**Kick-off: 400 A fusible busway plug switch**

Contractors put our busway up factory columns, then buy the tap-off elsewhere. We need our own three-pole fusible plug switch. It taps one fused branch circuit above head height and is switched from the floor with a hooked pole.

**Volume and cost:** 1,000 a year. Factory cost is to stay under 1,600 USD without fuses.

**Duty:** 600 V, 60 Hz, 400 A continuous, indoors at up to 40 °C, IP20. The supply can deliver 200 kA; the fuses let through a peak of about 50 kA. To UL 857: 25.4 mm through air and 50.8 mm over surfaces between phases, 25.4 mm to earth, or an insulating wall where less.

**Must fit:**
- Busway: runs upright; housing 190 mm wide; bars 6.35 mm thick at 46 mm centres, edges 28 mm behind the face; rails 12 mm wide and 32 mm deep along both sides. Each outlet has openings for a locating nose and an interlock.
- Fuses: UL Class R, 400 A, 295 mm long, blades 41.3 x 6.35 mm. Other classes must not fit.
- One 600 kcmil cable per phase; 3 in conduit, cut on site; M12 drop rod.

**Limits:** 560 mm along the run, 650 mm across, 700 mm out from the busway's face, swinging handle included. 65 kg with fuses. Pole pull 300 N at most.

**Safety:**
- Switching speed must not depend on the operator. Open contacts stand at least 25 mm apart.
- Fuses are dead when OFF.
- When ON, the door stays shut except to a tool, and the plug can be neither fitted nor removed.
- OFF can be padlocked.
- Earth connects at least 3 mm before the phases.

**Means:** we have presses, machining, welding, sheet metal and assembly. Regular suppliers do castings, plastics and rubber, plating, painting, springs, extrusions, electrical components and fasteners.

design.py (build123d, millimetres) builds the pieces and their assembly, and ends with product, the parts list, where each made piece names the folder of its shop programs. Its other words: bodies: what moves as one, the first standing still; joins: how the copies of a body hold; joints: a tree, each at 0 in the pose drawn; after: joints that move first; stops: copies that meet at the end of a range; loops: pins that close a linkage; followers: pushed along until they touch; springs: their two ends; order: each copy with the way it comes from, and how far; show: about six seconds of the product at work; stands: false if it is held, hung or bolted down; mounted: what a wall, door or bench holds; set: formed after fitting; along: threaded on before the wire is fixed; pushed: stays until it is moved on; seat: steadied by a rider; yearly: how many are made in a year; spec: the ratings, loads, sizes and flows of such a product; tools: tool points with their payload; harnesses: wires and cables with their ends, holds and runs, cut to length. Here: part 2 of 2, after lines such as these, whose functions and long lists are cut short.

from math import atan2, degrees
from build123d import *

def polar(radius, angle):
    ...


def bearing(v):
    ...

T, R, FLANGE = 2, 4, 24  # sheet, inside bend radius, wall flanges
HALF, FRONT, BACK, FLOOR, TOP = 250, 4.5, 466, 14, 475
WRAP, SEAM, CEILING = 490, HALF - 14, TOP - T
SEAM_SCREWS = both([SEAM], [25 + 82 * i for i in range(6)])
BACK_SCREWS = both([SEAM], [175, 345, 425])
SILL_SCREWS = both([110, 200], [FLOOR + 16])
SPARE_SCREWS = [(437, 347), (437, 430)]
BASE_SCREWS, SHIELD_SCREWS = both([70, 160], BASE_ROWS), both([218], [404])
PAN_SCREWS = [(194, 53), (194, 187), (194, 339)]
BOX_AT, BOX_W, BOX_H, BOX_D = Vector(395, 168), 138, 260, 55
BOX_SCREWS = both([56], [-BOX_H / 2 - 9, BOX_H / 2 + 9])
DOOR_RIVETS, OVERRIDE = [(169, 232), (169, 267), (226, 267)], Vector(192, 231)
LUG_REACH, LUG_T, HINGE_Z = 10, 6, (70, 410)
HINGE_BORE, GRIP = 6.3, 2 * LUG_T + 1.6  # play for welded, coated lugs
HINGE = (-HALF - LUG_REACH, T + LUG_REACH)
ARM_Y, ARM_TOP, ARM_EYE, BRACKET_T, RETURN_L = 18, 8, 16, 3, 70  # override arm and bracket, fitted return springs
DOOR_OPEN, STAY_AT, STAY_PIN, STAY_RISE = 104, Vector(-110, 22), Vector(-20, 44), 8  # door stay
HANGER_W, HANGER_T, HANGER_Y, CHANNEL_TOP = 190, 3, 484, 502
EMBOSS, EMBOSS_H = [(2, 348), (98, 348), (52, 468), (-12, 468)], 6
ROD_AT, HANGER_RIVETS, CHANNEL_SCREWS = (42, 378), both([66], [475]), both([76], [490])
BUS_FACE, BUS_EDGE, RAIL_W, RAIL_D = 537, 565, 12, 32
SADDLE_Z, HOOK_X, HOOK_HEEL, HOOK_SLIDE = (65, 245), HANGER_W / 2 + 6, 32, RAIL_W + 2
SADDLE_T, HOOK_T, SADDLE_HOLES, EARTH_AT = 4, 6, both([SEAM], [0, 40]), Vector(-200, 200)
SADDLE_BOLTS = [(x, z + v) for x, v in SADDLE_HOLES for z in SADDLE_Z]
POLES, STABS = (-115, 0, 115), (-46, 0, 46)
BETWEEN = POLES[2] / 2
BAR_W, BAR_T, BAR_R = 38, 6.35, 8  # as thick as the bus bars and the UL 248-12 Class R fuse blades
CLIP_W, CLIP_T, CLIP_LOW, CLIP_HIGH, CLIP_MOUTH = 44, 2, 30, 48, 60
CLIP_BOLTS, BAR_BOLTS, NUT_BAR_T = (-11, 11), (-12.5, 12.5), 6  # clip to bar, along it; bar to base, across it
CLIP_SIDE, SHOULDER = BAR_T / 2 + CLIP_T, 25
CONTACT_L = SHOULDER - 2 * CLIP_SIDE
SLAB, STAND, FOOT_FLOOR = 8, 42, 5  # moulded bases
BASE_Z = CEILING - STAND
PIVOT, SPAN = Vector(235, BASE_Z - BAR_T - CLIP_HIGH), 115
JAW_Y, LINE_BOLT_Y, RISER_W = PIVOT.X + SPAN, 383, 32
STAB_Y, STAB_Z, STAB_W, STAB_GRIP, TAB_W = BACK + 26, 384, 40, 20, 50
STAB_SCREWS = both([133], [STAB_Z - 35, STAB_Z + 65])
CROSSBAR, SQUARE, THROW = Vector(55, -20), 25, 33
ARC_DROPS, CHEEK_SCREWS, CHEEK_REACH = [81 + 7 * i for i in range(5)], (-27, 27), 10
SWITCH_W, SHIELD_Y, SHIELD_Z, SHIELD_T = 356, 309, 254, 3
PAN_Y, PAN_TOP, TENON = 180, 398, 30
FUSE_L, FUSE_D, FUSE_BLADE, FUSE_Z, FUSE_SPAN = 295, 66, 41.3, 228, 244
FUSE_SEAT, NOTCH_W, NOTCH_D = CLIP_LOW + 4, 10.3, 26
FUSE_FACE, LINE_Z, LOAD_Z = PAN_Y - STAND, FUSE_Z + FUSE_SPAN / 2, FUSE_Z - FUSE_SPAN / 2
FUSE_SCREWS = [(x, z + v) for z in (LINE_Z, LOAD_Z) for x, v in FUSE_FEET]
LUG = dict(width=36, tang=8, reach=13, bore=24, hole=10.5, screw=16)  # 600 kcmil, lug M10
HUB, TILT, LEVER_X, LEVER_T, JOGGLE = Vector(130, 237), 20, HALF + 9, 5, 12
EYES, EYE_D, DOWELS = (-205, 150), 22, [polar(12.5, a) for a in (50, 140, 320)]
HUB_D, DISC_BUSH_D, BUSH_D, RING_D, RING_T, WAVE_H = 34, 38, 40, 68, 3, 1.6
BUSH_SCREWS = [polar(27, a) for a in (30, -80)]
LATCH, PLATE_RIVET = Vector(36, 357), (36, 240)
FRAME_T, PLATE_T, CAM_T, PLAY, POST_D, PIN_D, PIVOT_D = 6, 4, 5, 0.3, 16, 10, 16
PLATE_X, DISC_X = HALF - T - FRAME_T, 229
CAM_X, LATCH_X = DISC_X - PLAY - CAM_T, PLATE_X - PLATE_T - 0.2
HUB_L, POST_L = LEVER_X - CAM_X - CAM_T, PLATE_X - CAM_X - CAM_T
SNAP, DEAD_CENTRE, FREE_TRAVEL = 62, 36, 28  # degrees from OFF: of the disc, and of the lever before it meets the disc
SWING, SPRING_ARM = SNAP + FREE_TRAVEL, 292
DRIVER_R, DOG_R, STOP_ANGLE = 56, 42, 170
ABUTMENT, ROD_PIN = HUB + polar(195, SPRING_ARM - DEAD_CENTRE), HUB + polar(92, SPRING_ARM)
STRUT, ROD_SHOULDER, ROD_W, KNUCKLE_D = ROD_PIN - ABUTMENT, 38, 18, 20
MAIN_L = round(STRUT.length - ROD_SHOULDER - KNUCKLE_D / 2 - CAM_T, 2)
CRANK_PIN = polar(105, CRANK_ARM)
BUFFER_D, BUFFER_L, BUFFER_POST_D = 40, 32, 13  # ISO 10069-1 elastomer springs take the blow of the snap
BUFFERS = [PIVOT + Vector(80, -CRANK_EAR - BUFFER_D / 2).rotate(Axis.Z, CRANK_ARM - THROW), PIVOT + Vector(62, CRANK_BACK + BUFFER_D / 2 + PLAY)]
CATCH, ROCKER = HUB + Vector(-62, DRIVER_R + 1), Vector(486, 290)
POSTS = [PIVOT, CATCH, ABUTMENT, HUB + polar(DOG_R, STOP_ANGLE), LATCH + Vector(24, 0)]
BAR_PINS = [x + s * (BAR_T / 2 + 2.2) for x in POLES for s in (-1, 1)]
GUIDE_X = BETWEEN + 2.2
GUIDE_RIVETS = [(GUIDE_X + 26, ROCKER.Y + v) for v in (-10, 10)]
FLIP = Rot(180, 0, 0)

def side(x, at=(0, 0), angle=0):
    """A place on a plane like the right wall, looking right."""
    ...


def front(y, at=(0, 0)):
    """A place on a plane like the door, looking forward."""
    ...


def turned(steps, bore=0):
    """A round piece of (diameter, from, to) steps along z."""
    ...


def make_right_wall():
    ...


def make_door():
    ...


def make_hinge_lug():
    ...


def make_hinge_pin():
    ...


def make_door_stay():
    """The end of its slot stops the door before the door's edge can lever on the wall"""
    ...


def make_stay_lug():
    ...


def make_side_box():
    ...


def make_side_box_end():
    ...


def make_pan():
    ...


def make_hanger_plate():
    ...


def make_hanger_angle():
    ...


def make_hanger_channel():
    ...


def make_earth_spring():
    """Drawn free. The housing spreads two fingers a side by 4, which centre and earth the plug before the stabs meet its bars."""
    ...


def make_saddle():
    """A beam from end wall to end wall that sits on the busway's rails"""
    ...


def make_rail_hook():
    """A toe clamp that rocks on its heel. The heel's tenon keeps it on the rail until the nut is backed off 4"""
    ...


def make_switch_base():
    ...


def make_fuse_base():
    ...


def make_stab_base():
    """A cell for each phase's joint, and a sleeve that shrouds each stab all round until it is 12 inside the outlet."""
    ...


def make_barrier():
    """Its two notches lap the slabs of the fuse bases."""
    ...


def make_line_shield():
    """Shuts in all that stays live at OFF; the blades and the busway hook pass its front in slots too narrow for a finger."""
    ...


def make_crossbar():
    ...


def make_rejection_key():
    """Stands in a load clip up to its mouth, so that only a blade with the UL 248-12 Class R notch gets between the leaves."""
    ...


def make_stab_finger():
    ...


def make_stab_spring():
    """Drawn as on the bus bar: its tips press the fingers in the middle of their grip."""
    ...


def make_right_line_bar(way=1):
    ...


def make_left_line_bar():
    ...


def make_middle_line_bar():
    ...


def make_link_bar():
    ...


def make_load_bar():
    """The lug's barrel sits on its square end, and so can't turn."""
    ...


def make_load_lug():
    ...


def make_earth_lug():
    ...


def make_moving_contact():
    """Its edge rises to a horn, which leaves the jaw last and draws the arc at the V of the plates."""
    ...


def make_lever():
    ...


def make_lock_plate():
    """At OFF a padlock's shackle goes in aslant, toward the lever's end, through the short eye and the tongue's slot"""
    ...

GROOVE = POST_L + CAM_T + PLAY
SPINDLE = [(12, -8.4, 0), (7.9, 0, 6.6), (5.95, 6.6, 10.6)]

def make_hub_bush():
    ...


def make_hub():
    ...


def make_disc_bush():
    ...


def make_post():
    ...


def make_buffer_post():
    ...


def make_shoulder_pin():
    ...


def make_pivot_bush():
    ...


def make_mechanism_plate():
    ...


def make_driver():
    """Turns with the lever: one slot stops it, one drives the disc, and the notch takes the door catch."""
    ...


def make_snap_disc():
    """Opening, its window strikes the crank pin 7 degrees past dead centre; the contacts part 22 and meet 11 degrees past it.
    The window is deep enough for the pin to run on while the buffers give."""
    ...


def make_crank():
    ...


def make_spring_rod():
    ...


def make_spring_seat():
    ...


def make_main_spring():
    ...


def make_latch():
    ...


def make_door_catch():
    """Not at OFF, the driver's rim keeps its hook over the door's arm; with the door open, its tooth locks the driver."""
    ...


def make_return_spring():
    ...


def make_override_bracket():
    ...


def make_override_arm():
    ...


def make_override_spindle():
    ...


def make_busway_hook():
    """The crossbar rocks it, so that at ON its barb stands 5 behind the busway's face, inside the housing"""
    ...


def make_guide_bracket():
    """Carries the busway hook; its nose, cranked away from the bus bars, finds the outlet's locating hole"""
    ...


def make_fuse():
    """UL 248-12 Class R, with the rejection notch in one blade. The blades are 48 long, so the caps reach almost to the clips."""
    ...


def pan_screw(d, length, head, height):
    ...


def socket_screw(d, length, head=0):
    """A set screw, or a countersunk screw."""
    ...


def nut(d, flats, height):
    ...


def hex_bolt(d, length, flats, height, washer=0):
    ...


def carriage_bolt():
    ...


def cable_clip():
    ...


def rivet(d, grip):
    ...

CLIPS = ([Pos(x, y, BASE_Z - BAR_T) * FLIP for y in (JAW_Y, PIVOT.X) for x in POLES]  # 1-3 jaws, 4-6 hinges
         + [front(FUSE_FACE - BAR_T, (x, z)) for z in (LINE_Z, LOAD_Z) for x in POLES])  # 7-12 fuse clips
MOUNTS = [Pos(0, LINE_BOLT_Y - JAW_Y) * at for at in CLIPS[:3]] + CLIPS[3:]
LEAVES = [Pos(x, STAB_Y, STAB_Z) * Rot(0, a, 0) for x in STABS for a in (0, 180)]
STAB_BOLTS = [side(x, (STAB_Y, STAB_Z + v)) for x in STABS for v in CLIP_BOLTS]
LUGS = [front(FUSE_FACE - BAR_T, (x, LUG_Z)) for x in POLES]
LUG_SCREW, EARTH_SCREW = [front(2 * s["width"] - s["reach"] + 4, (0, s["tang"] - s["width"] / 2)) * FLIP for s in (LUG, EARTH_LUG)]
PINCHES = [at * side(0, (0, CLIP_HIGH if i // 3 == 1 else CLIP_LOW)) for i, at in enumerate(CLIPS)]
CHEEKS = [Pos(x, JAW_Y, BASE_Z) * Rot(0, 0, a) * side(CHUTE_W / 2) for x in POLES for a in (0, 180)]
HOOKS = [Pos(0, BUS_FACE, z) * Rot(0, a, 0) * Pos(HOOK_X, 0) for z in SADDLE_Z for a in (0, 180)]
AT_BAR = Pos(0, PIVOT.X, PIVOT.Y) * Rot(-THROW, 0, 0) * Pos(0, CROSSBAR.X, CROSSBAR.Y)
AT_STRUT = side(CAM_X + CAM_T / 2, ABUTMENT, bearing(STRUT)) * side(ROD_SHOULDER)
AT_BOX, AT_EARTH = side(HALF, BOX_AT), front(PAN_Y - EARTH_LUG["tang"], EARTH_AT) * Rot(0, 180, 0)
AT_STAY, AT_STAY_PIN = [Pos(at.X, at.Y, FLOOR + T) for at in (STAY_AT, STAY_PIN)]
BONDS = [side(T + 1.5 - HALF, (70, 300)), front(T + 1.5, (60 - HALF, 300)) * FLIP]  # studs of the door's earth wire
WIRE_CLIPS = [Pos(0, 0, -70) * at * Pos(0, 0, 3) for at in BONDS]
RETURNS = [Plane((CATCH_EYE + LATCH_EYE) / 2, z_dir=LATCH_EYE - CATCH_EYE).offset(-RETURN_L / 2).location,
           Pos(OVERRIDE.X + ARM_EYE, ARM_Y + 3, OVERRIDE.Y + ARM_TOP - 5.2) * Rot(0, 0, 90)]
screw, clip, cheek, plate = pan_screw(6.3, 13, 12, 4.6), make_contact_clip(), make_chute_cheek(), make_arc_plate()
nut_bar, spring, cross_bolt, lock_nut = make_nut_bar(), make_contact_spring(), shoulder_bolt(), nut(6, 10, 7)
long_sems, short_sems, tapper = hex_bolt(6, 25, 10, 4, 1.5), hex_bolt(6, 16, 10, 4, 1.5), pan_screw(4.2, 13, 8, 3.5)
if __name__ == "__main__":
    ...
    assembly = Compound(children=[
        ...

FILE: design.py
        make_right_wall(),  # Right wall-1
        make_pan(),  # Pan-1
        *[Pos(*at, TOP) * screw for at in SEAM_SCREWS],  # Top screw
        *[Pos(*at, FLOOR) * FLIP * screw for at in SEAM_SCREWS],  # Bottom screw
        *[front(y, at) * FLIP * screw for y, places in ((BACK, BACK_SCREWS), (BACK + T, SILL_SCREWS)) for at in places],  # Back screw
        *[side(HALF, at) * pan_screw(6.3, 16, 12, 4.6) for at in PAN_SCREWS[:2] + SPARE_SCREWS],  # Right screw
        side(HALF, PAN_SCREWS[2]) * pan_screw(6, 8, 12, 4.6),  # Plate screw-1
        *[side(-HALF, at) * FLIP * screw for at in PAN_SCREWS],  # Left screw
        AT_BOX * make_side_box(),  # Side box-1
        *[AT_BOX * Pos(s * (BOX_W / 2 - 1.5), 0) * make_side_box_end() for s in (-1, 1)],  # Side box end
        *[AT_BOX * Pos(*at, T) * hex_bolt(4.8, 9.5, 8, 3) for at in BOX_SCREWS],  # Side box screw
        make_door(),  # Door-1
        *[Pos(*HINGE, z + h) * Rot(0, 0, a) * make_hinge_lug() for h, a in ((-LUG_T, 0), (0, -90)) for z in HINGE_Z],  # Hinge lug
        *[Pos(*HINGE, z + LUG_T + PLAY) * FLIP * make_hinge_pin() for z in HINGE_Z],  # Hinge pin
        *[Pos(*HINGE, z + LUG_T + PLAY - GRIP - 0.75) * turned([(11, 0, 0.7)], 5) for z in HINGE_Z],  # Hinge circlip
        Pos(OVERRIDE.X, 0, OVERRIDE.Y) * make_override_bracket(),  # Override bracket-1
        *[front(0, at) * rivet(4, T + BRACKET_T) for at in DOOR_RIVETS],  # Door rivet
        front(ARM_Y - SPINDLE[1][2], OVERRIDE) * FLIP * make_override_spindle(),  # Override spindle-1
        *[front(ARM_Y - 1.6 * i, OVERRIDE) * turned([(16, 0, 1.6)], 8.4) for i in (1, 0)],  # Override washer
        front(ARM_Y + PLATE_T, OVERRIDE) * make_override_arm(),  # Override arm-1
        AT_STAY * Pos(0, 0, STAY_RISE + PLATE_T + 0.4) * make_stay_lug(),  # Stay lug-1
        AT_STAY * Pos(0, 0, 0.2) * Rot(0, 0, bearing(STAY_PIN - STAY_AT)) * make_door_stay(),  # Door stay-1
        Pos(0, 0, TOP) * make_hanger_plate(),  # Hanger plate-1
        Pos(*ROD_AT, TOP + EMBOSS_H) * FLIP * nut(12, 19, 10),  # Weld nut-1
        Pos(*ROD_AT, TOP + HANGER_T + EMBOSS_H) * turned([(24, 0, 2.5)], 13),  # Hanger washer-1
        Pos(*ROD_AT, TOP + HANGER_T + EMBOSS_H + 2.5) * hex_bolt(12, 20, 18, 7.5),  # Hanger bolt-1
        make_hanger_angle(),  # Hanger angle-1
        *[Pos(*at, TOP + HANGER_T) * rivet(5, 6) for at in HANGER_RIVETS],  # Hanger rivet
        make_hanger_channel(),  # Hanger channel-1
        make_earth_spring(),  # Earth spring-1
        *[front(HANGER_Y + HANGER_T - T, at) * pan_screw(6, 16, 12, 4.6) for at in CHANNEL_SCREWS],  # Channel screw
        *[front(HANGER_Y + 2 * HANGER_T + T, at) * FLIP * lock_nut for at in CHANNEL_SCREWS],  # Channel nut
        *[Pos(0, BACK, z) * make_saddle() for z in SADDLE_Z],  # Saddle
        *[front(BACK - 2 * T, at) * hex_bolt(6, 20, 10, 4, 1.5) for at in SADDLE_BOLTS],  # Saddle bolt
        *[front(BACK + SADDLE_T, at) * FLIP * lock_nut for at in SADDLE_BOLTS],  # Saddle nut
        *[at * make_rail_hook() for at in HOOKS],  # Rail hook
        *[at * front(-SADDLE_T) * carriage_bolt() for at in HOOKS],  # Hook bolt
        *[at * front(RAIL_D + HOOK_T) * FLIP * nut(8, 13, 9.2) for at in HOOKS],  # Hook nut
        AT_EARTH * make_earth_lug(),  # Earth lug-1
        AT_EARTH * FLIP * short_sems,  # Earth bolt-1
        front(PAN_Y + T, EARTH_AT) * FLIP * lock_nut,  # Earth nut-1
        AT_EARTH * EARTH_SCREW * socket_screw(8, 16),  # Earth screw-1
        *[at * FLIP * turned([(6, -12, 0), (14, 0, 1.5)]) for at in BONDS],  # Bond stud
        *[at * Pos(0, 0, 1) * lock_nut for at in BONDS],  # Bond nut
        *[at * cable_clip() for at in WIRE_CLIPS],  # Cable clip
        Pos(0, 0, BASE_Z) * make_switch_base(),  # Switch base-1
        *[Pos(*at, CEILING - FOOT_FLOOR) * FLIP * screw for at in BASE_SCREWS],  # Ceiling screw
        *[front(FUSE_FACE, (0, z)) * FLIP * make_fuse_base() for z in (LINE_Z, LOAD_Z)],  # Fuse base
        *[front(PAN_Y - FOOT_FLOOR, at) * screw for at in FUSE_SCREWS],  # Pan screw
        front(BACK, (0, STAB_Z)) * FLIP * make_stab_base(),  # Stab base-1
        *[front(BACK + FOOT_FLOOR, at) * FLIP * screw for at in STAB_SCREWS],  # Stab base screw
        *[side(x - 1.5, (FUSE_FACE, FUSE_Z)) * make_barrier() for x in (-BETWEEN, BETWEEN)],  # Barrier
        make_line_shield(),  # Line shield-1
        *[Pos(*at, CEILING - SHIELD_T) * FLIP * screw for at in SHIELD_SCREWS],  # Shield screw
        make_left_line_bar(),  # Left line bar-1
        make_middle_line_bar(),  # Middle line bar-1
        make_right_line_bar(),  # Right line bar-1
        *[Pos(x, 0) * make_link_bar() for x in POLES],  # Link bar
        *[front(FUSE_FACE, (x, LOAD_Z)) * make_load_bar() for x in POLES],  # Load bar
        *[at * clip for at in CLIPS],  # Contact clip
        *[at * Pos(0, 0, CLIP_T) * nut_bar for at in CLIPS],  # Nut bar
        *[at * Pos(0, v, -BAR_T) * FLIP * short_sems for at in CLIPS for v in CLIP_BOLTS],  # Joint bolt
        *[at * Pos(u, 0, -BAR_T - SLAB) * FLIP * short_sems for at in MOUNTS for u in BAR_BOLTS],  # Mounting bolt
        *[at * side(-CAM_T / 2) * make_rejection_key() for at in CLIPS[9:]],  # Rejection key
        *[at * make_stab_finger() for at in LEAVES],  # Stab finger
        *[at * make_stab_spring() for at in LEAVES],  # Stab spring
        *[at * Pos(0, 0, CLIP_SIDE + CLIP_T) * long_sems for at in STAB_BOLTS],  # Stab bolt
        *[at * FLIP * Pos(0, 0, CLIP_SIDE + CLIP_T) * nut(6, 10, 5.2) for at in STAB_BOLTS],  # Stab nut
        *[at * Pos(0, 0, CLIP_SIDE) * spring for at in PINCHES],  # Contact spring
        *[at * Pos(0, 0, CLIP_SIDE + CONTACT_L) * cross_bolt for at in PINCHES],  # Cross bolt
        *[at * FLIP * Pos(0, 0, CLIP_SIDE) * nut(5, 8, 6.2) for at in PINCHES],  # Cross nut
        *[Pos(x, FUSE_FACE - BAR_T - FUSE_SEAT - FUSE_BLADE / 2, FUSE_Z) * make_fuse() for x in POLES],  # Fuse
        *[at * make_load_lug() for at in LUGS],  # Load lug
        *[at * Pos(0, 0, LUG["tang"]) * hex_bolt(10, 30, 16, 6.4, 2.5) for at in LUGS],  # Lug bolt
        *[at * Pos(0, 0, -BAR_T) * FLIP * nut(10, 16, 8.4) for at in LUGS],  # Lug nut
        *[at * LUG_SCREW * socket_screw(16, 25) for at in LUGS],  # Lug screw
        *[at * cheek for at in CHEEKS],  # Chute cheek
        *[at * front(-4, (u, CHEEK_REACH)) * tapper for at in CHEEKS for u in CHEEK_SCREWS],  # Chute screw
        *[Pos(x, JAW_Y, BASE_Z - drop - T / 2) * plate for x in POLES for drop in ARC_DROPS],  # Arc plate
        *[side(x - BAR_T / 2, PIVOT, -THROW) * make_moving_contact() for x in POLES],  # Moving contact
        AT_BAR * make_crossbar(),  # Crossbar-1
        *[AT_BAR * Pos(x, 0) * turned([(4, -16, 16)], 2.4) for x in BAR_PINS],  # Roll pin
        side(CAM_X, PIVOT, -THROW) * make_crank(),  # Crank-1
        side(CAM_X, PIVOT, -THROW) * Pos(CRANK_PIN) * turned([(PIN_D, 0, 12)]),  # Crank pin-1
        side(PLATE_X) * make_mechanism_plate(),  # Mechanism plate-1
        side(HALF, PLATE_RIVET) * rivet(6, 8),  # Plate rivet-1
        *[side(PLATE_X, at) * FLIP * make_post() for at in POSTS],  # Post
        *[side(PLATE_X - GROOVE - 1.02, at) * turned([(16, 0, 1)], 8) for at in POSTS[:3]],  # Post circlip
        *[side(PLATE_X, at) * FLIP * make_buffer_post() for at in BUFFERS],  # Buffer post
        *[side(PLATE_X, at) * FLIP * turned([(BUFFER_D, 0, BUFFER_L)], 13.5) for at in BUFFERS],  # Buffer
        *[side(PLATE_X - BUFFER_L - 1.22, at) * turned([(20, 0, 1.2)], 10) for at in BUFFERS],  # Buffer circlip
        side(HALF, HUB, TILT) * make_hub_bush(),  # Hub bush-1
        side(HALF + RING_T, HUB, TILT) * make_lock_plate(),  # Lock plate-1
        *[side(HALF + RING_T + PLATE_T, HUB, TILT) * Pos(at) * socket_screw(5, 16, 11.2) for at in BUSH_SCREWS],  # Bush screw
        side(LEVER_X - HUB_L, HUB, TILT) * make_hub(),  # Hub-1
        *[side(LEVER_X + LEVER_T, HUB, TILT) * Pos(at) * turned([(4, -40, 0)], 2.4) for at in DOWELS],  # Hub dowel
        side(LEVER_X - WAVE_H, HUB) * turned([(42, 0, WAVE_H)], HUB_D + 0.5),  # Wave washer-1
        side(LEVER_X, HUB, TILT) * make_lever(),  # Lever-1
        side(LEVER_X + LEVER_T, HUB) * socket_screw(5, 16, 11.2),  # Lever screw-1
        side(CAM_X, HUB) * make_driver(),  # Driver-1
        side(CAM_X, HUB) * FLIP * pan_screw(5, 12, 9.5, 2.75),  # Driver screw-1
        side(DISC_X - PLAY, HUB) * make_disc_bush(),  # Disc bush-1
        side(DISC_X, HUB) * make_snap_disc(),  # Snap disc-1
        side(DISC_X + CAM_T - 12, HUB + polar(DOG_R, SPRING_ARM)) * turned([(PIN_D, 0, 12)]),  # Dog pin-1
        side(CAM_X - PLAY, ROD_PIN) * make_shoulder_pin(),  # Shoulder pin-1
        side(CAM_X, ABUTMENT, bearing(STRUT)) * make_spring_rod(),  # Spring rod-1
        AT_STRUT * make_main_spring(),  # Main spring-1
        AT_STRUT * Pos(0, 0, MAIN_L) * make_spring_seat(),  # Spring seat-1
        side(LATCH_X, LATCH) * make_latch(),  # Latch-1
        side(LATCH_X - 0.2, LATCH) * make_pivot_bush(),  # Pivot bush-1
        side(HALF, LATCH) * rivet(6, 14),  # Latch rivet-1
        side(CAM_X, CATCH) * make_door_catch(),  # Door catch-1
        *[at * make_return_spring() for at in RETURNS],  # Return spring
        Pos(GUIDE_X, BACK, ROCKER.Y) * make_guide_bracket(),  # Guide bracket-1
        *[front(BACK - T, at) * rivet(5, 6) for at in GUIDE_RIVETS],  # Guide rivet
        side(GUIDE_X - PLATE_T - 0.2, ROCKER) * make_busway_hook(),  # Busway hook-1
        side(GUIDE_X - PLATE_T - 0.4, ROCKER) * make_pivot_bush(),  # Pivot bush-2
        side(GUIDE_X + PLATE_T, ROCKER) * rivet(6, 10),  # Hook rivet-1
        AT_STAY * Pos(0, 0, STAY_RISE) * make_pivot_bush(),  # Pivot bush-3
        AT_STAY * Pos(0, 0, STAY_RISE + 2 * PLATE_T + 0.4) * rivet(6, 10),  # Stay rivet-1
        AT_STAY_PIN * Pos(0, 0, PLATE_T + 0.4) * FLIP * make_pivot_bush(),  # Pivot bush-4
        AT_STAY_PIN * Pos(0, 0, PLATE_T + 2) * rivet(6, 8),  # Floor rivet-1
    ])

X, Y, Z = Vector(1, 0, 0), Vector(0, 1, 0), Vector(0, 0, 1)
GREY, YELLOW, ZINC, RED = "#b9bbbe paint", "#8f8045 zinc", "zinc steel", "#8c2f24 plastic"
MADE = [
    ("steel DC01", GREY, ["Body", "Bottom", "Left wall", "Right wall", "Door", "Side box", "Side box end", "Hanger plate"]),
    ("mild steel S235", GREY, ["Hinge lug", "Stay lug"]),
    ("steel DC01", YELLOW, ["Hanger channel", "Hanger angle"]),
    ("steel DC01", ZINC, ["Pan"]),
    ("mild steel S235", YELLOW, ["Latch", "Guide bracket", "Door catch", "Door stay", "Spring rod"]),
    ("structural steel S355", YELLOW, ["Lever", "Lock plate", "Saddle", "Rail hook", "Busway hook", "Driver", "Snap disc", "Crank", "Shoulder pin"]),
    ("structural steel S355", ZINC, ["Override bracket", "Override arm", "Override spindle", "Buffer post"]),
    ("mild steel S235", ZINC, ["Mechanism plate", "Post", "Nut bar", "Spring seat", "Rejection key"]),
    ("free-cutting steel 11SMnPb30", ZINC, ["Hub", "Hinge pin"]),
    ("brass C360", "nickel", ["Hub bush", "Pivot bush"]),
    ("copper ETP", "silver", ["Contact clip", "Moving contact", "Stab finger"]),  # all copper is half-hard
    ("copper ETP", "#2f5fa8 epoxy", ["Left line bar", "Middle line bar", "Right line bar"]),
    ("copper ETP", "tin", ["Link bar", "Load bar"]),
    ("bronze CuSn12", "bronze", ["Disc bush"]),
    ("phosphor bronze", "tin", ["Earth spring"]),
    ("aluminium 6061-T6", "tin", ["Load lug", "Earth lug"]),
    ("BMC", "black plastic", ["Switch base", "Fuse base", "Stab base", "Chute cheek"]),
    ("GPO-3 laminate", RED, ["Barrier"]),
    ("pultruded GRP", RED, ["Crossbar"]),
    ("PC V0", "clear", ["Line shield"]),
    ("spring steel", "blackened steel", ["Main spring", "Contact spring", "Stab spring", "Return spring"]),
]
STANDARD = {  # the lever, driver, bush and plate screws have a locking patch
    "Plate screw": "ISO7045 M6x8", "Channel screw": "ISO7045 M6x16", "Chute screw": "TAPPING 4.2x13", "Lever screw": "ISO10642 M5x16",
    "Bush screw": "ISO10642 M5x16", "Driver screw": "ISO7380 M5x12", "Lug screw": "ISO4026 M16x25", "Earth screw": "ISO4026 M8x16",
    **{f"{name} nut": "ISO7040 M6" for name in ("Bond", "Channel", "Saddle", "Earth")}, "Cross nut": "ISO7040 M5", "Hook nut": "ISO7040 M8", "Lug nut": "ISO4032 M10",
    "Stab nut": "ISO4032 M6", "Hanger bolt": "ISO4017 M12x20", "Hanger washer": "ISO7089 M12", "Override washer": "ISO7089 M8",
    "Hinge circlip": "DIN6799 5", "Post circlip": "DIN6799 8", "Buffer circlip": "DIN6799 10", "Crank pin": "ISO2338 10x12", "Dog pin": "ISO2338 10x12",
    "Door rivet": "RIVET 4x5", "Hanger rivet": "RIVET 5x6", "Guide rivet": "RIVET 5x6", "Plate rivet": "RIVET 6x8", "Latch rivet": "RIVET 6x14",
    "Hook rivet": "RIVET 6x10", "Stay rivet": "RIVET 6x10", "Floor rivet": "RIVET 6x8",
}


def threaded(name, d, pitch, to, start=0, male=True, finish=ZINC):
    return {"bought": name, "material": "steel", "finish": finish, "threads": [{"male": male, "d": d, "pitch": pitch, "from": [0, 0, start], "to": [0, 0, to]}]}


def copies(piece, last, first=1):
    return [f"{piece}-{i}" for i in range(first, last + 1)]


def put(way, travel, *items, **more):
    """One step for each copy, or list of copies, all from the same side."""
    return [{"put": [item] if isinstance(item, str) else item, "from": way, "travel": travel, **more} for item in items]


def led(items, *path):
    return {"put": items, "path": path}


def group(name, first, *steps):
    return [{"group": name, "steps": sum(steps, [{"put": [first]}])}]


def pinch(i):
    return put(X, 40, f"Contact spring-{i}", f"Cross bolt-{i}") + put(-X, 15, f"Cross nut-{i}")


def pair(piece, i):
    return copies(piece, 2 * i, 2 * i - 1)


def each(name):
    return [f"@{name} {i}" for i in (1, 2, 3)]


def pole(i, line_bar):
    """The bench work for one pole: four clips, three bars with their clips, stab and lug, and the arc chute."""
    def bolted(k, way):
        return put(way, 80, f"@clip {k}") + put(-way, 30, pair("Joint bolt", k))

    return [*group(f"clip {i}", f"Contact clip-{i}", put(Y, 50, f"Nut bar-{i}"), pinch(i)),
            *group(f"clip {i + 3}", f"Contact clip-{i + 3}", put(Y, 50, f"Nut bar-{i + 3}")),
            *group(f"clip {i + 6}", f"Contact clip-{i + 6}", put(Z, 50, f"Nut bar-{i + 6}"), pinch(i + 6)),
            *group(f"clip {i + 9}", f"Contact clip-{i + 9}", put(Z, 50, f"Nut bar-{i + 9}", f"Rejection key-{i}"), pinch(i + 9)),
            *group(f"line {i}", line_bar, bolted(i, -Z), put(-X, 30, f"Stab finger-{2 * i}", f"Stab spring-{2 * i}"),
                   put(X, 30, f"Stab finger-{2 * i - 1}", f"Stab spring-{2 * i - 1}", pair("Stab bolt", i)), put(-X, 30, pair("Stab nut", i))),
            *group(f"link {i}", f"Link bar-{i}", bolted(i + 6, -Y), bolted(i + 3, -Z)),
            *group(f"load {i}", f"Load bar-{i}", bolted(i + 9, -Y), put(-Y, 80, f"Load lug-{i}", f"Lug bolt-{i}"),
                   put(Y, 30, f"Lug nut-{i}"), put(Z, 30, f"Lug screw-{i}")),
            *group(f"chute {i}", f"Chute cheek-{2 * i}", put(X, 20, copies("Arc plate", 5 * i, 5 * i - 4), f"Chute cheek-{2 * i - 1}"))]


def hinge(name, at, axis, low, high, on="frame", **more):
    return {"name": name, "type": "hinge", "on": on, "moves": name, "at": at.position, "axis": axis, "range": [low, high], **more}


def coil(copy, at, length, start, end):
    return {"copy": copy, "from": [start, at.position], "to": [end, (at * Pos(0, 0, length)).position]}


LATCH_LIFT, CATCH_DROP, OVERRIDE_TURN = 13, 12, 20
product = {
    "name": "Fusible busway plug, 400 A, 600 V",
    "yearly": 1000,
    "pieces": {
        **{name: {"folder": name.lower().replace(" ", "_"), "material": material, "finish": finish} for material, finish, names in MADE for name in names},
        "Arc plate": {"folder": "arc_plate", "material": "steel DC01", "finish": ZINC, "set": True},
        **{name: {"bought": size, "finish": YELLOW if name in ("Channel screw", "Dog pin", "Crank pin") else ZINC} for name, size in STANDARD.items()},
        **{f"{name} screw": threaded("pan tapping screw ISO 7049 ST6.3x13-F", 6.3, -1.8, -13)
           for name in ("Top", "Bottom", "Back", "Left", "Ceiling", "Pan", "Stab base", "Shield")},
        **{f"{name} bolt": threaded("sems bolt M6x16 with conical washer", 6, 1, -14.5) for name in ("Joint", "Mounting", "Earth")},
        "Right screw": threaded("pan tapping screw ISO 7049 ST6.3x16-F", 6.3, -1.8, -16),
        "Saddle bolt": threaded("sems bolt M6x20 with conical washer", 6, 1, -18.5),
        "Cross bolt": threaded("shoulder bolt ISO 7379 6 x 25, M5", 5, 0.8, -SHOULDER - 9.5, -SHOULDER),
        "Stab bolt": threaded("sems bolt M6x25 with conical washer", 6, 1, -23.5),
        "Hook bolt": threaded("carriage bolt DIN 603 M8x55", 8, 1.25, -55, -33),
        "Lug bolt": threaded("sems bolt M10x30 with conical washer", 10, 1.5, -27.5),
        "Side box screw": threaded("hex tapping screw ISO 1479 ST4.8x9.5-F", 4.8, -1.6, -9.5),
        "Weld nut": threaded("weld nut DIN 929 M12", 12, 1.75, 10, male=False, finish="steel"),
        "Bond stud": threaded("projection weld stud M6x12, head 14", 6, 1, -12, finish="steel"),
        "Cable clip": {"bought": "adhesive cable clip 19 x 19 for 4.8 mm", "material": "PA6", "finish": "white plastic"},
        "Buffer": {"bought": "elastomer spring ISO 10069-1 40 x 13.5 x 32, 90 Shore A", "material": "polyurethane rubber", "finish": "#c0281e plastic"},
        "Hub dowel": {"bought": "roll pin ISO 8752 4x40", "material": "spring steel", "finish": "blackened steel"},
        "Roll pin": {"bought": "roll pin ISO 8752 4x32", "material": "spring steel", "finish": "blackened steel"},
        "Wave washer": {"bought": "wave washer 34.5 x 42, 3 high when free, 100 N at 2", "material": "spring steel", "finish": ZINC},
        "Fuse": {"bought": "Class R cartridge fuse 400 A 600 V 200 kA", "material": "glass melamine", "finish": "#d8cfb4 plastic", "grams": 1400},
    },
    "bodies": {  # springs stretch between two bodies, and the override washers and the disc bush turn freely
        "frame": ["Body-1"],
        "lever": ["Lever-1", "Lever screw-1", "Hub-1", *copies("Hub dowel", 3), "Driver-1", "Driver screw-1", "Disc bush-1"],
        "disc": ["Snap disc-1", "Dog pin-1", "Shoulder pin-1"],
        "rod": ["Spring rod-1"],
        "seat": ["Spring seat-1", "Main spring-1"],
        "crank": ["Crank-1", "Crank pin-1"],
        "contacts": ["Crossbar-1", *copies("Moving contact", 3), *copies("Roll pin", 6)],
        "interlock": ["Busway hook-1"],
        "latch": ["Latch-1"],
        "catch": ["Door catch-1"],
        "door": ["Door-1", "Hinge lug-3", "Hinge lug-4", "Override bracket-1", *copies("Door rivet", 3), "Return spring-2",
                 "Bond stud-2", "Bond nut-2", "Cable clip-2", "Stay lug-1", "Pivot bush-3", "Stay rivet-1"],
        "stay": ["Door stay-1"],
        "override": ["Override spindle-1", *copies("Override washer", 2), "Override arm-1"],
    },
    "joins": [
        ["Hanger plate-1", "Body-1", "weld"], ["Weld nut-1", "Hanger plate-1", "weld"],  # spot and projection welds
        ["Left wall-1", "Bond stud-1", "weld"], ["Door-1", "Bond stud-2", "weld"],  # projection welds
        *[[end, "Side box-1", "weld"] for end in copies("Side box end", 2)],  # TIG, like the lugs, posts and pins
        *[[f"Hinge lug-{i}", "Left wall-1" if i < 3 else "Door-1", "weld"] for i in range(1, 5)],
        *[[post, "Mechanism plate-1", "weld"] for post in copies("Post", 5) + copies("Buffer post", 2)],
        ["Dog pin-1", "Snap disc-1", "weld"], ["Shoulder pin-1", "Snap disc-1", "weld"], ["Crank pin-1", "Crank-1", "weld"],
        ["Override spindle-1", "Override arm-1", "weld"], ["Stay lug-1", "Door-1", "weld"],
        *[[pin, piece, "press"] for pin in copies("Hub dowel", 3) for piece in ("Lever-1", "Hub-1", "Driver-1")],
        *[[pin, "Crossbar-1", "press"] for pin in copies("Roll pin", 6)],
        *[[f"Arc plate-{i + 1}", f"Chute cheek-{i // 5 * 2 + k}", "stake"] for i in range(15) for k in (1, 2)],
        ["Cable clip-1", "Left wall-1", "glue"], ["Cable clip-2", "Door-1", "glue"],
        # the contact springs, not the bolts, close the clips, and the fuses pull out
        *[[f"Contact clip-{i + row}", f"Fuse-{i}", "clamp"] for i in (1, 2, 3) for row in (6, 9)],
    ],
    "joints": [
        hinge("lever", side(HALF, HUB), -X, 0, SWING, holds_by=["Wave washer-1", "Lever-1"]),  # only within its free travel
        hinge("disc", side(DISC_X + 2, HUB), -X, -PLAY, SNAP + PLAY),
        hinge("rod", side(CAM_X + 2, ABUTMENT), X, -PLAY, 44.5),
        {"name": "seat", "type": "slide", "on": "rod", "moves": "seat", "at": (AT_STRUT * Pos(0, 0, MAIN_L)).position, "axis": -Plane(AT_STRUT).z_dir, "range": [-PLAY, 30]},
        hinge("crank", side(CAM_X + 2, PIVOT), X, -PLAY, THROW + 0.4),  # the blow sinks it up to 4 degrees into a buffer
        hinge("contacts", side(0, PIVOT), X, -PLAY, THROW + 0.4),
        hinge("interlock", side(BETWEEN, ROCKER), -X, 0, 9),
        hinge("latch", side(LATCH_X + 2, LATCH), -X, 0, LATCH_LIFT),
        hinge("catch", side(CAM_X + 2, CATCH), -X, 0, CATCH_DROP),
        hinge("door", Pos(*HINGE, HINGE_Z[0]), -Z, 0, DOOR_OPEN, after={"latch": LATCH_LIFT}),  # at ON the override must be turned too
        hinge("override", front(ARM_Y - 5, OVERRIDE), Y, 0, OVERRIDE_TURN, on="door"),
        hinge("stay", AT_STAY * Pos(0, 0, STAY_RISE + 2), Z, 0, 124.5, on="door"),
    ],
    "loops": [{"between": ["stay", "frame"], "type": "slot", "at": AT_STAY_PIN.position + 2 * Z, "axis": Z, "along": (STAY_PIN - STAY_AT).normalized()}],
    "followers": [
        {"joint": "disc", "between": ["Dog pin-1", "Driver-1"], "pushed": True},  # past dead centre the spring throws it ahead
        {"joint": "crank", "between": ["Crank pin-1", "Snap disc-1"], "pushed": True},
        {"joint": "contacts", "between": ["Crossbar-1", "Crank-1"], "pushed": True},
        {"joint": "rod", "between": ["Spring rod-1", "Shoulder pin-1"], "pushed": True},
        {"joint": "seat", "between": ["Spring seat-1", "Shoulder pin-1"], "toward": -1},
        {"joint": "interlock", "between": ["Busway hook-1", "Crossbar-1"], "pushed": True},
        {"joint": "catch", "between": ["Door catch-1", "Door-1"], "toward": 1},  # until its tooth meets the driver
    ],
    "stops": [{"joint": joint, "at": at, "between": [a, b]} for joint, ends, a, b in [
        ("lever", (0, SWING), "Driver-1", "Post-4"), ("crank", [0], "Crank-1", "Buffer-1"), ("crank", [THROW], "Crank-1", "Buffer-2"),
        ("latch", (0, LATCH_LIFT), "Latch-1", "Post-5"),
        ("door", [0], "Door-1", "Bottom-1"), ("door", [DOOR_OPEN], "Door stay-1", "Pivot bush-4"),
        ("override", (0, OVERRIDE_TURN), "Override arm-1", "Override bracket-1")] for at in ends],
    "springs": [coil("Main spring-1", AT_STRUT, MAIN_L, "rod", "seat"),
                coil("Return spring-1", RETURNS[0], RETURN_L, "catch", "latch"),
                coil("Return spring-2", RETURNS[1], RETURN_L, "override", "door")],
    "order": [
        # weldments, each coated before its cable clip or buffers go on
        *group("hanger", "Hanger plate-1", put(-Z, 20, "Weld nut-1")),
        *group("body", "Body-1", put(Z, 20, "@hanger")),
        *group("left wall", "Left wall-1", put(-X, 20, copies("Hinge lug", 2)), put(X, 20, "Bond stud-1", "Cable clip-1")),
        *group("side box", "Side box-1", put(-X, 70, copies("Side box end", 2))),
        *group("plate", "Mechanism plate-1", put(-X, 20, copies("Post", 5), copies("Buffer post", 2)),
               put(-X, 50, copies("Buffer", 2)), put(Z, 30, copies("Buffer circlip", 2))),
        *group("stay", "Door stay-1", put(-Z, 20, "Pivot bush-3"), put(Z, 20, "Pivot bush-4")),
        *group("override", "Override bracket-1", put(-Y, 30, "Override spindle-1"), put(Y, 30, *copies("Override washer", 2), "Override arm-1", "Return spring-2")),
        *group("door", "Door-1", put(Y, 40, copies("Hinge lug", 4, 3), "Bond stud-2", "Stay lug-1", "Cable clip-2", "@override"),
               put(-Y, 20, copies("Door rivet", 3)), put(Y, 40, "Latch-1", turn={"at": side(0, LATCH).position, "axis": -X, "angle": LATCH_LIFT})),
        # mechanism; a jig keeps the main spring squeezed until the hub is in
        *group("crank", "Crank-1", put(X, 20, "Crank pin-1")),
        *group("hub", "Hub-1", put(-X, 20, "Driver-1", "Driver screw-1"), put(X, 50, copies("Hub dowel", 3), "Disc bush-1")),
        *group("strut", "Spring rod-1", put(Plane(AT_STRUT).z_dir, 130, "Main spring-1", "Spring seat-1")),
        *group("disc", "Snap disc-1", put(-X, 20, "Dog pin-1", "Shoulder pin-1"), put(-Plane(AT_STRUT).z_dir, 40, "@strut")),
        *group("right wall", "Right wall-1", put(-X, 50, "@plate"),
               put(X, 30, "Plate rivet-1", "Hub bush-1", "Lock plate-1", copies("Bush screw", 2)),
               put(-X, 50, "@disc", "@hub", "@crank"), put(Y, 20, ["Post circlip-1", "Post circlip-3"]),
               put(X, 30, "Wave washer-1", "Lever-1", "Lever screw-1")),
        # conductors: every joint that carries current is torqued on the bench, metal to metal
        *[step for i, name in enumerate(("Left", "Middle", "Right"), 1) for step in pole(i, f"{name} line bar-1")],
        # switch
        *group("rotor", "Crossbar-1", put(-X, 280, *copies("Moving contact", 3)[::-1]), put(-Plane(AT_BAR).z_dir, 40, copies("Roll pin", 6))),
        *group("switch", "Switch base-1", put(-Z, 30, *each("line"), *each("link")), put(Z, 40, copies("Mounting bolt", 12)),
               [led(["Fuse base-1"], 10 * Y, -100 * Z)], put(Y, 460, copies("Mounting bolt", 18, 13)), put(-Z, 140, *each("chute")),
               put(-Z, 30, copies("Chute screw", 12)), put(-Z, 90, "@rotor"), pinch(4), pinch(5), pinch(6)),
        # fuse panel
        *group("fuse panel", "Fuse base-2", put(-Y, 100, *each("load")), put(Y, 40, copies("Mounting bolt", 24, 19)),
               put(Z, 30, copies("Barrier", 2)), put(Y, 70, "Pan-1"), put(-Y, 60, copies("Pan screw", 8, 5), "Earth lug-1", "Earth bolt-1"),
               put(Y, 20, "Earth nut-1"), put(Z, 30, "Earth screw-1")),
        # saddles
        *[step for i in (1, 2) for step in group(f"saddle {i}", f"Saddle-{i}", [led(pair("Hook bolt", i), -56 * Y, 70 * Z)],
                                                 put(Y, 70, pair("Rail hook", i), pair("Hook nut", i)))],
        # box
        {"put": ["@body"]},
        *put(Y, 40, "Guide bracket-1", copies("Guide rivet", 2)), *put(-Y, 110, "Busway hook-1"), *put(-X, 20, "Pivot bush-2", "Hook rivet-1"),
        *put(-Y, 600, "@switch"), *put(-Z, 60, copies("Ceiling screw", 8)),
        *put(Y, 140, "Stab base-1", copies("Stab base screw", 4)), *put(-Z, 240, "Line shield-1", copies("Shield screw", 2)),
        *put(Y, 40, "Hanger angle-1", "Earth spring-1"),
        *put(Z, 40, copies("Hanger rivet", 2), "Hanger channel-1", "Hanger washer-1", "Hanger bolt-1"),
        *put(-Y, 25, copies("Channel screw", 2)), *put(Y, 20, copies("Channel nut", 2)),
        *put(-Z, 420, "@fuse panel"), *put(-Y, 60, copies("Pan screw", 4)), *put(-X, 40, "@left wall", copies("Left screw", 3)),
        *put(X, 60, "@right wall", copies("Right screw", 4), "Plate screw-1"),
        *put(Y, 120, "@saddle 1", "@saddle 2"),
        led(copies("Saddle bolt", 4), -21 * Y, -22 * X, -400 * Z), led(copies("Saddle bolt", 8, 5), -21 * Y, 22 * X, -400 * Z),
        *put(Y, 20, copies("Saddle nut", 8)),
        *put(Z, 20, copies("Top screw", 12)), *put(-Y, 150, copies("Fuse", 3), "@door"),
        led(copies("Hinge pin", 2), 19 * Z, 30 * Y), *put(Y, 30, copies("Hinge circlip", 2)),
        led(["Pivot bush-1"], -85 * X, -400 * Z), *put(X, 30, "Latch rivet-1"), led(["Door catch-1"], -9.2 * X, 10 * Z, 28 * Y, -15 * X, -400 * Z),
        led(["Post circlip-2"], 20 * Z, -20 * X, -400 * Z), led(["Return spring-1"], -9 * X, 25 * Y, -30 * X, -400 * Z),
        led(["Bond nut-1"], 30 * X, -400 * Z), led(["Bond nut-2"], 20 * Y, -400 * Z), led(["@stay"], -2 * Z, 16 * Y, -60 * Z), *put(-Z, 60, "Stay rivet-1"),
        *put(Y, 480, "Bottom-1"), *put(-Z, 20, copies("Bottom screw", 12), "Floor rivet-1"), *put(Y, 20, copies("Back screw", 10)),
        *put(X, 30, "@side box", copies("Side box screw", 4)),
    ],
    "harnesses": [{"name": "Door bond", "after": "Hinge circlip-1",
                   "ends": {end: {"on": f"Bond stud-{i + 1}", "by": "ring M6", "at": BONDS[i].position, "out": -Z, "row": Plane(BONDS[i]).z_dir}
                            for i, end in enumerate(("wall", "door"))},
                   "holds": {f"clip {i}": {"by": f"Cable clip-{i}", "at": at.position, "along": -Z} for i, at in enumerate(WIRE_CLIPS, 1)},
                   "runs": [["wall", 61, "clip 1", 240, "clip 2", 61, "door"]], "wires": [["PE", "wall.1", "door.1", "6 mm2 flex green-yellow"]]}],
    "show": [{"move": {"lever": SWING}, "seconds": 1.3}, {"move": {"lever": 0}, "seconds": 1.3},
             {"move": {"latch": LATCH_LIFT}, "seconds": 0.4}, {"move": {"door": 100}, "seconds": 1.6},
             {"move": {"door": 0}, "seconds": 1.4}, {"move": {"latch": 0}, "seconds": 0.3}],
    "stands": False,
    "mounted": copies("Saddle", 2),  # the rail hooks clamp them to the busway
    "spec": {"volts": 600, "amps": 400, "hz": 60, "ka": 200, "watts_lost": 190, "cooling": "AN", "ip": 20, "grams": 57000,
             "mates": [["Load lug-1", "lug M10"], ["Earth lug-1", "lug M6"]],
             "swap": {"pull": -Y, "grip": "Body-1", "release": "lever", "live": False, "tools": True},  # the four hooks are slackened too
             "work": [{"drive": "lever", "by": "arm", "out": "contacts", "travel": THROW}],
             "loads": [{"joint": "lever", "newtons": 250}]},
}
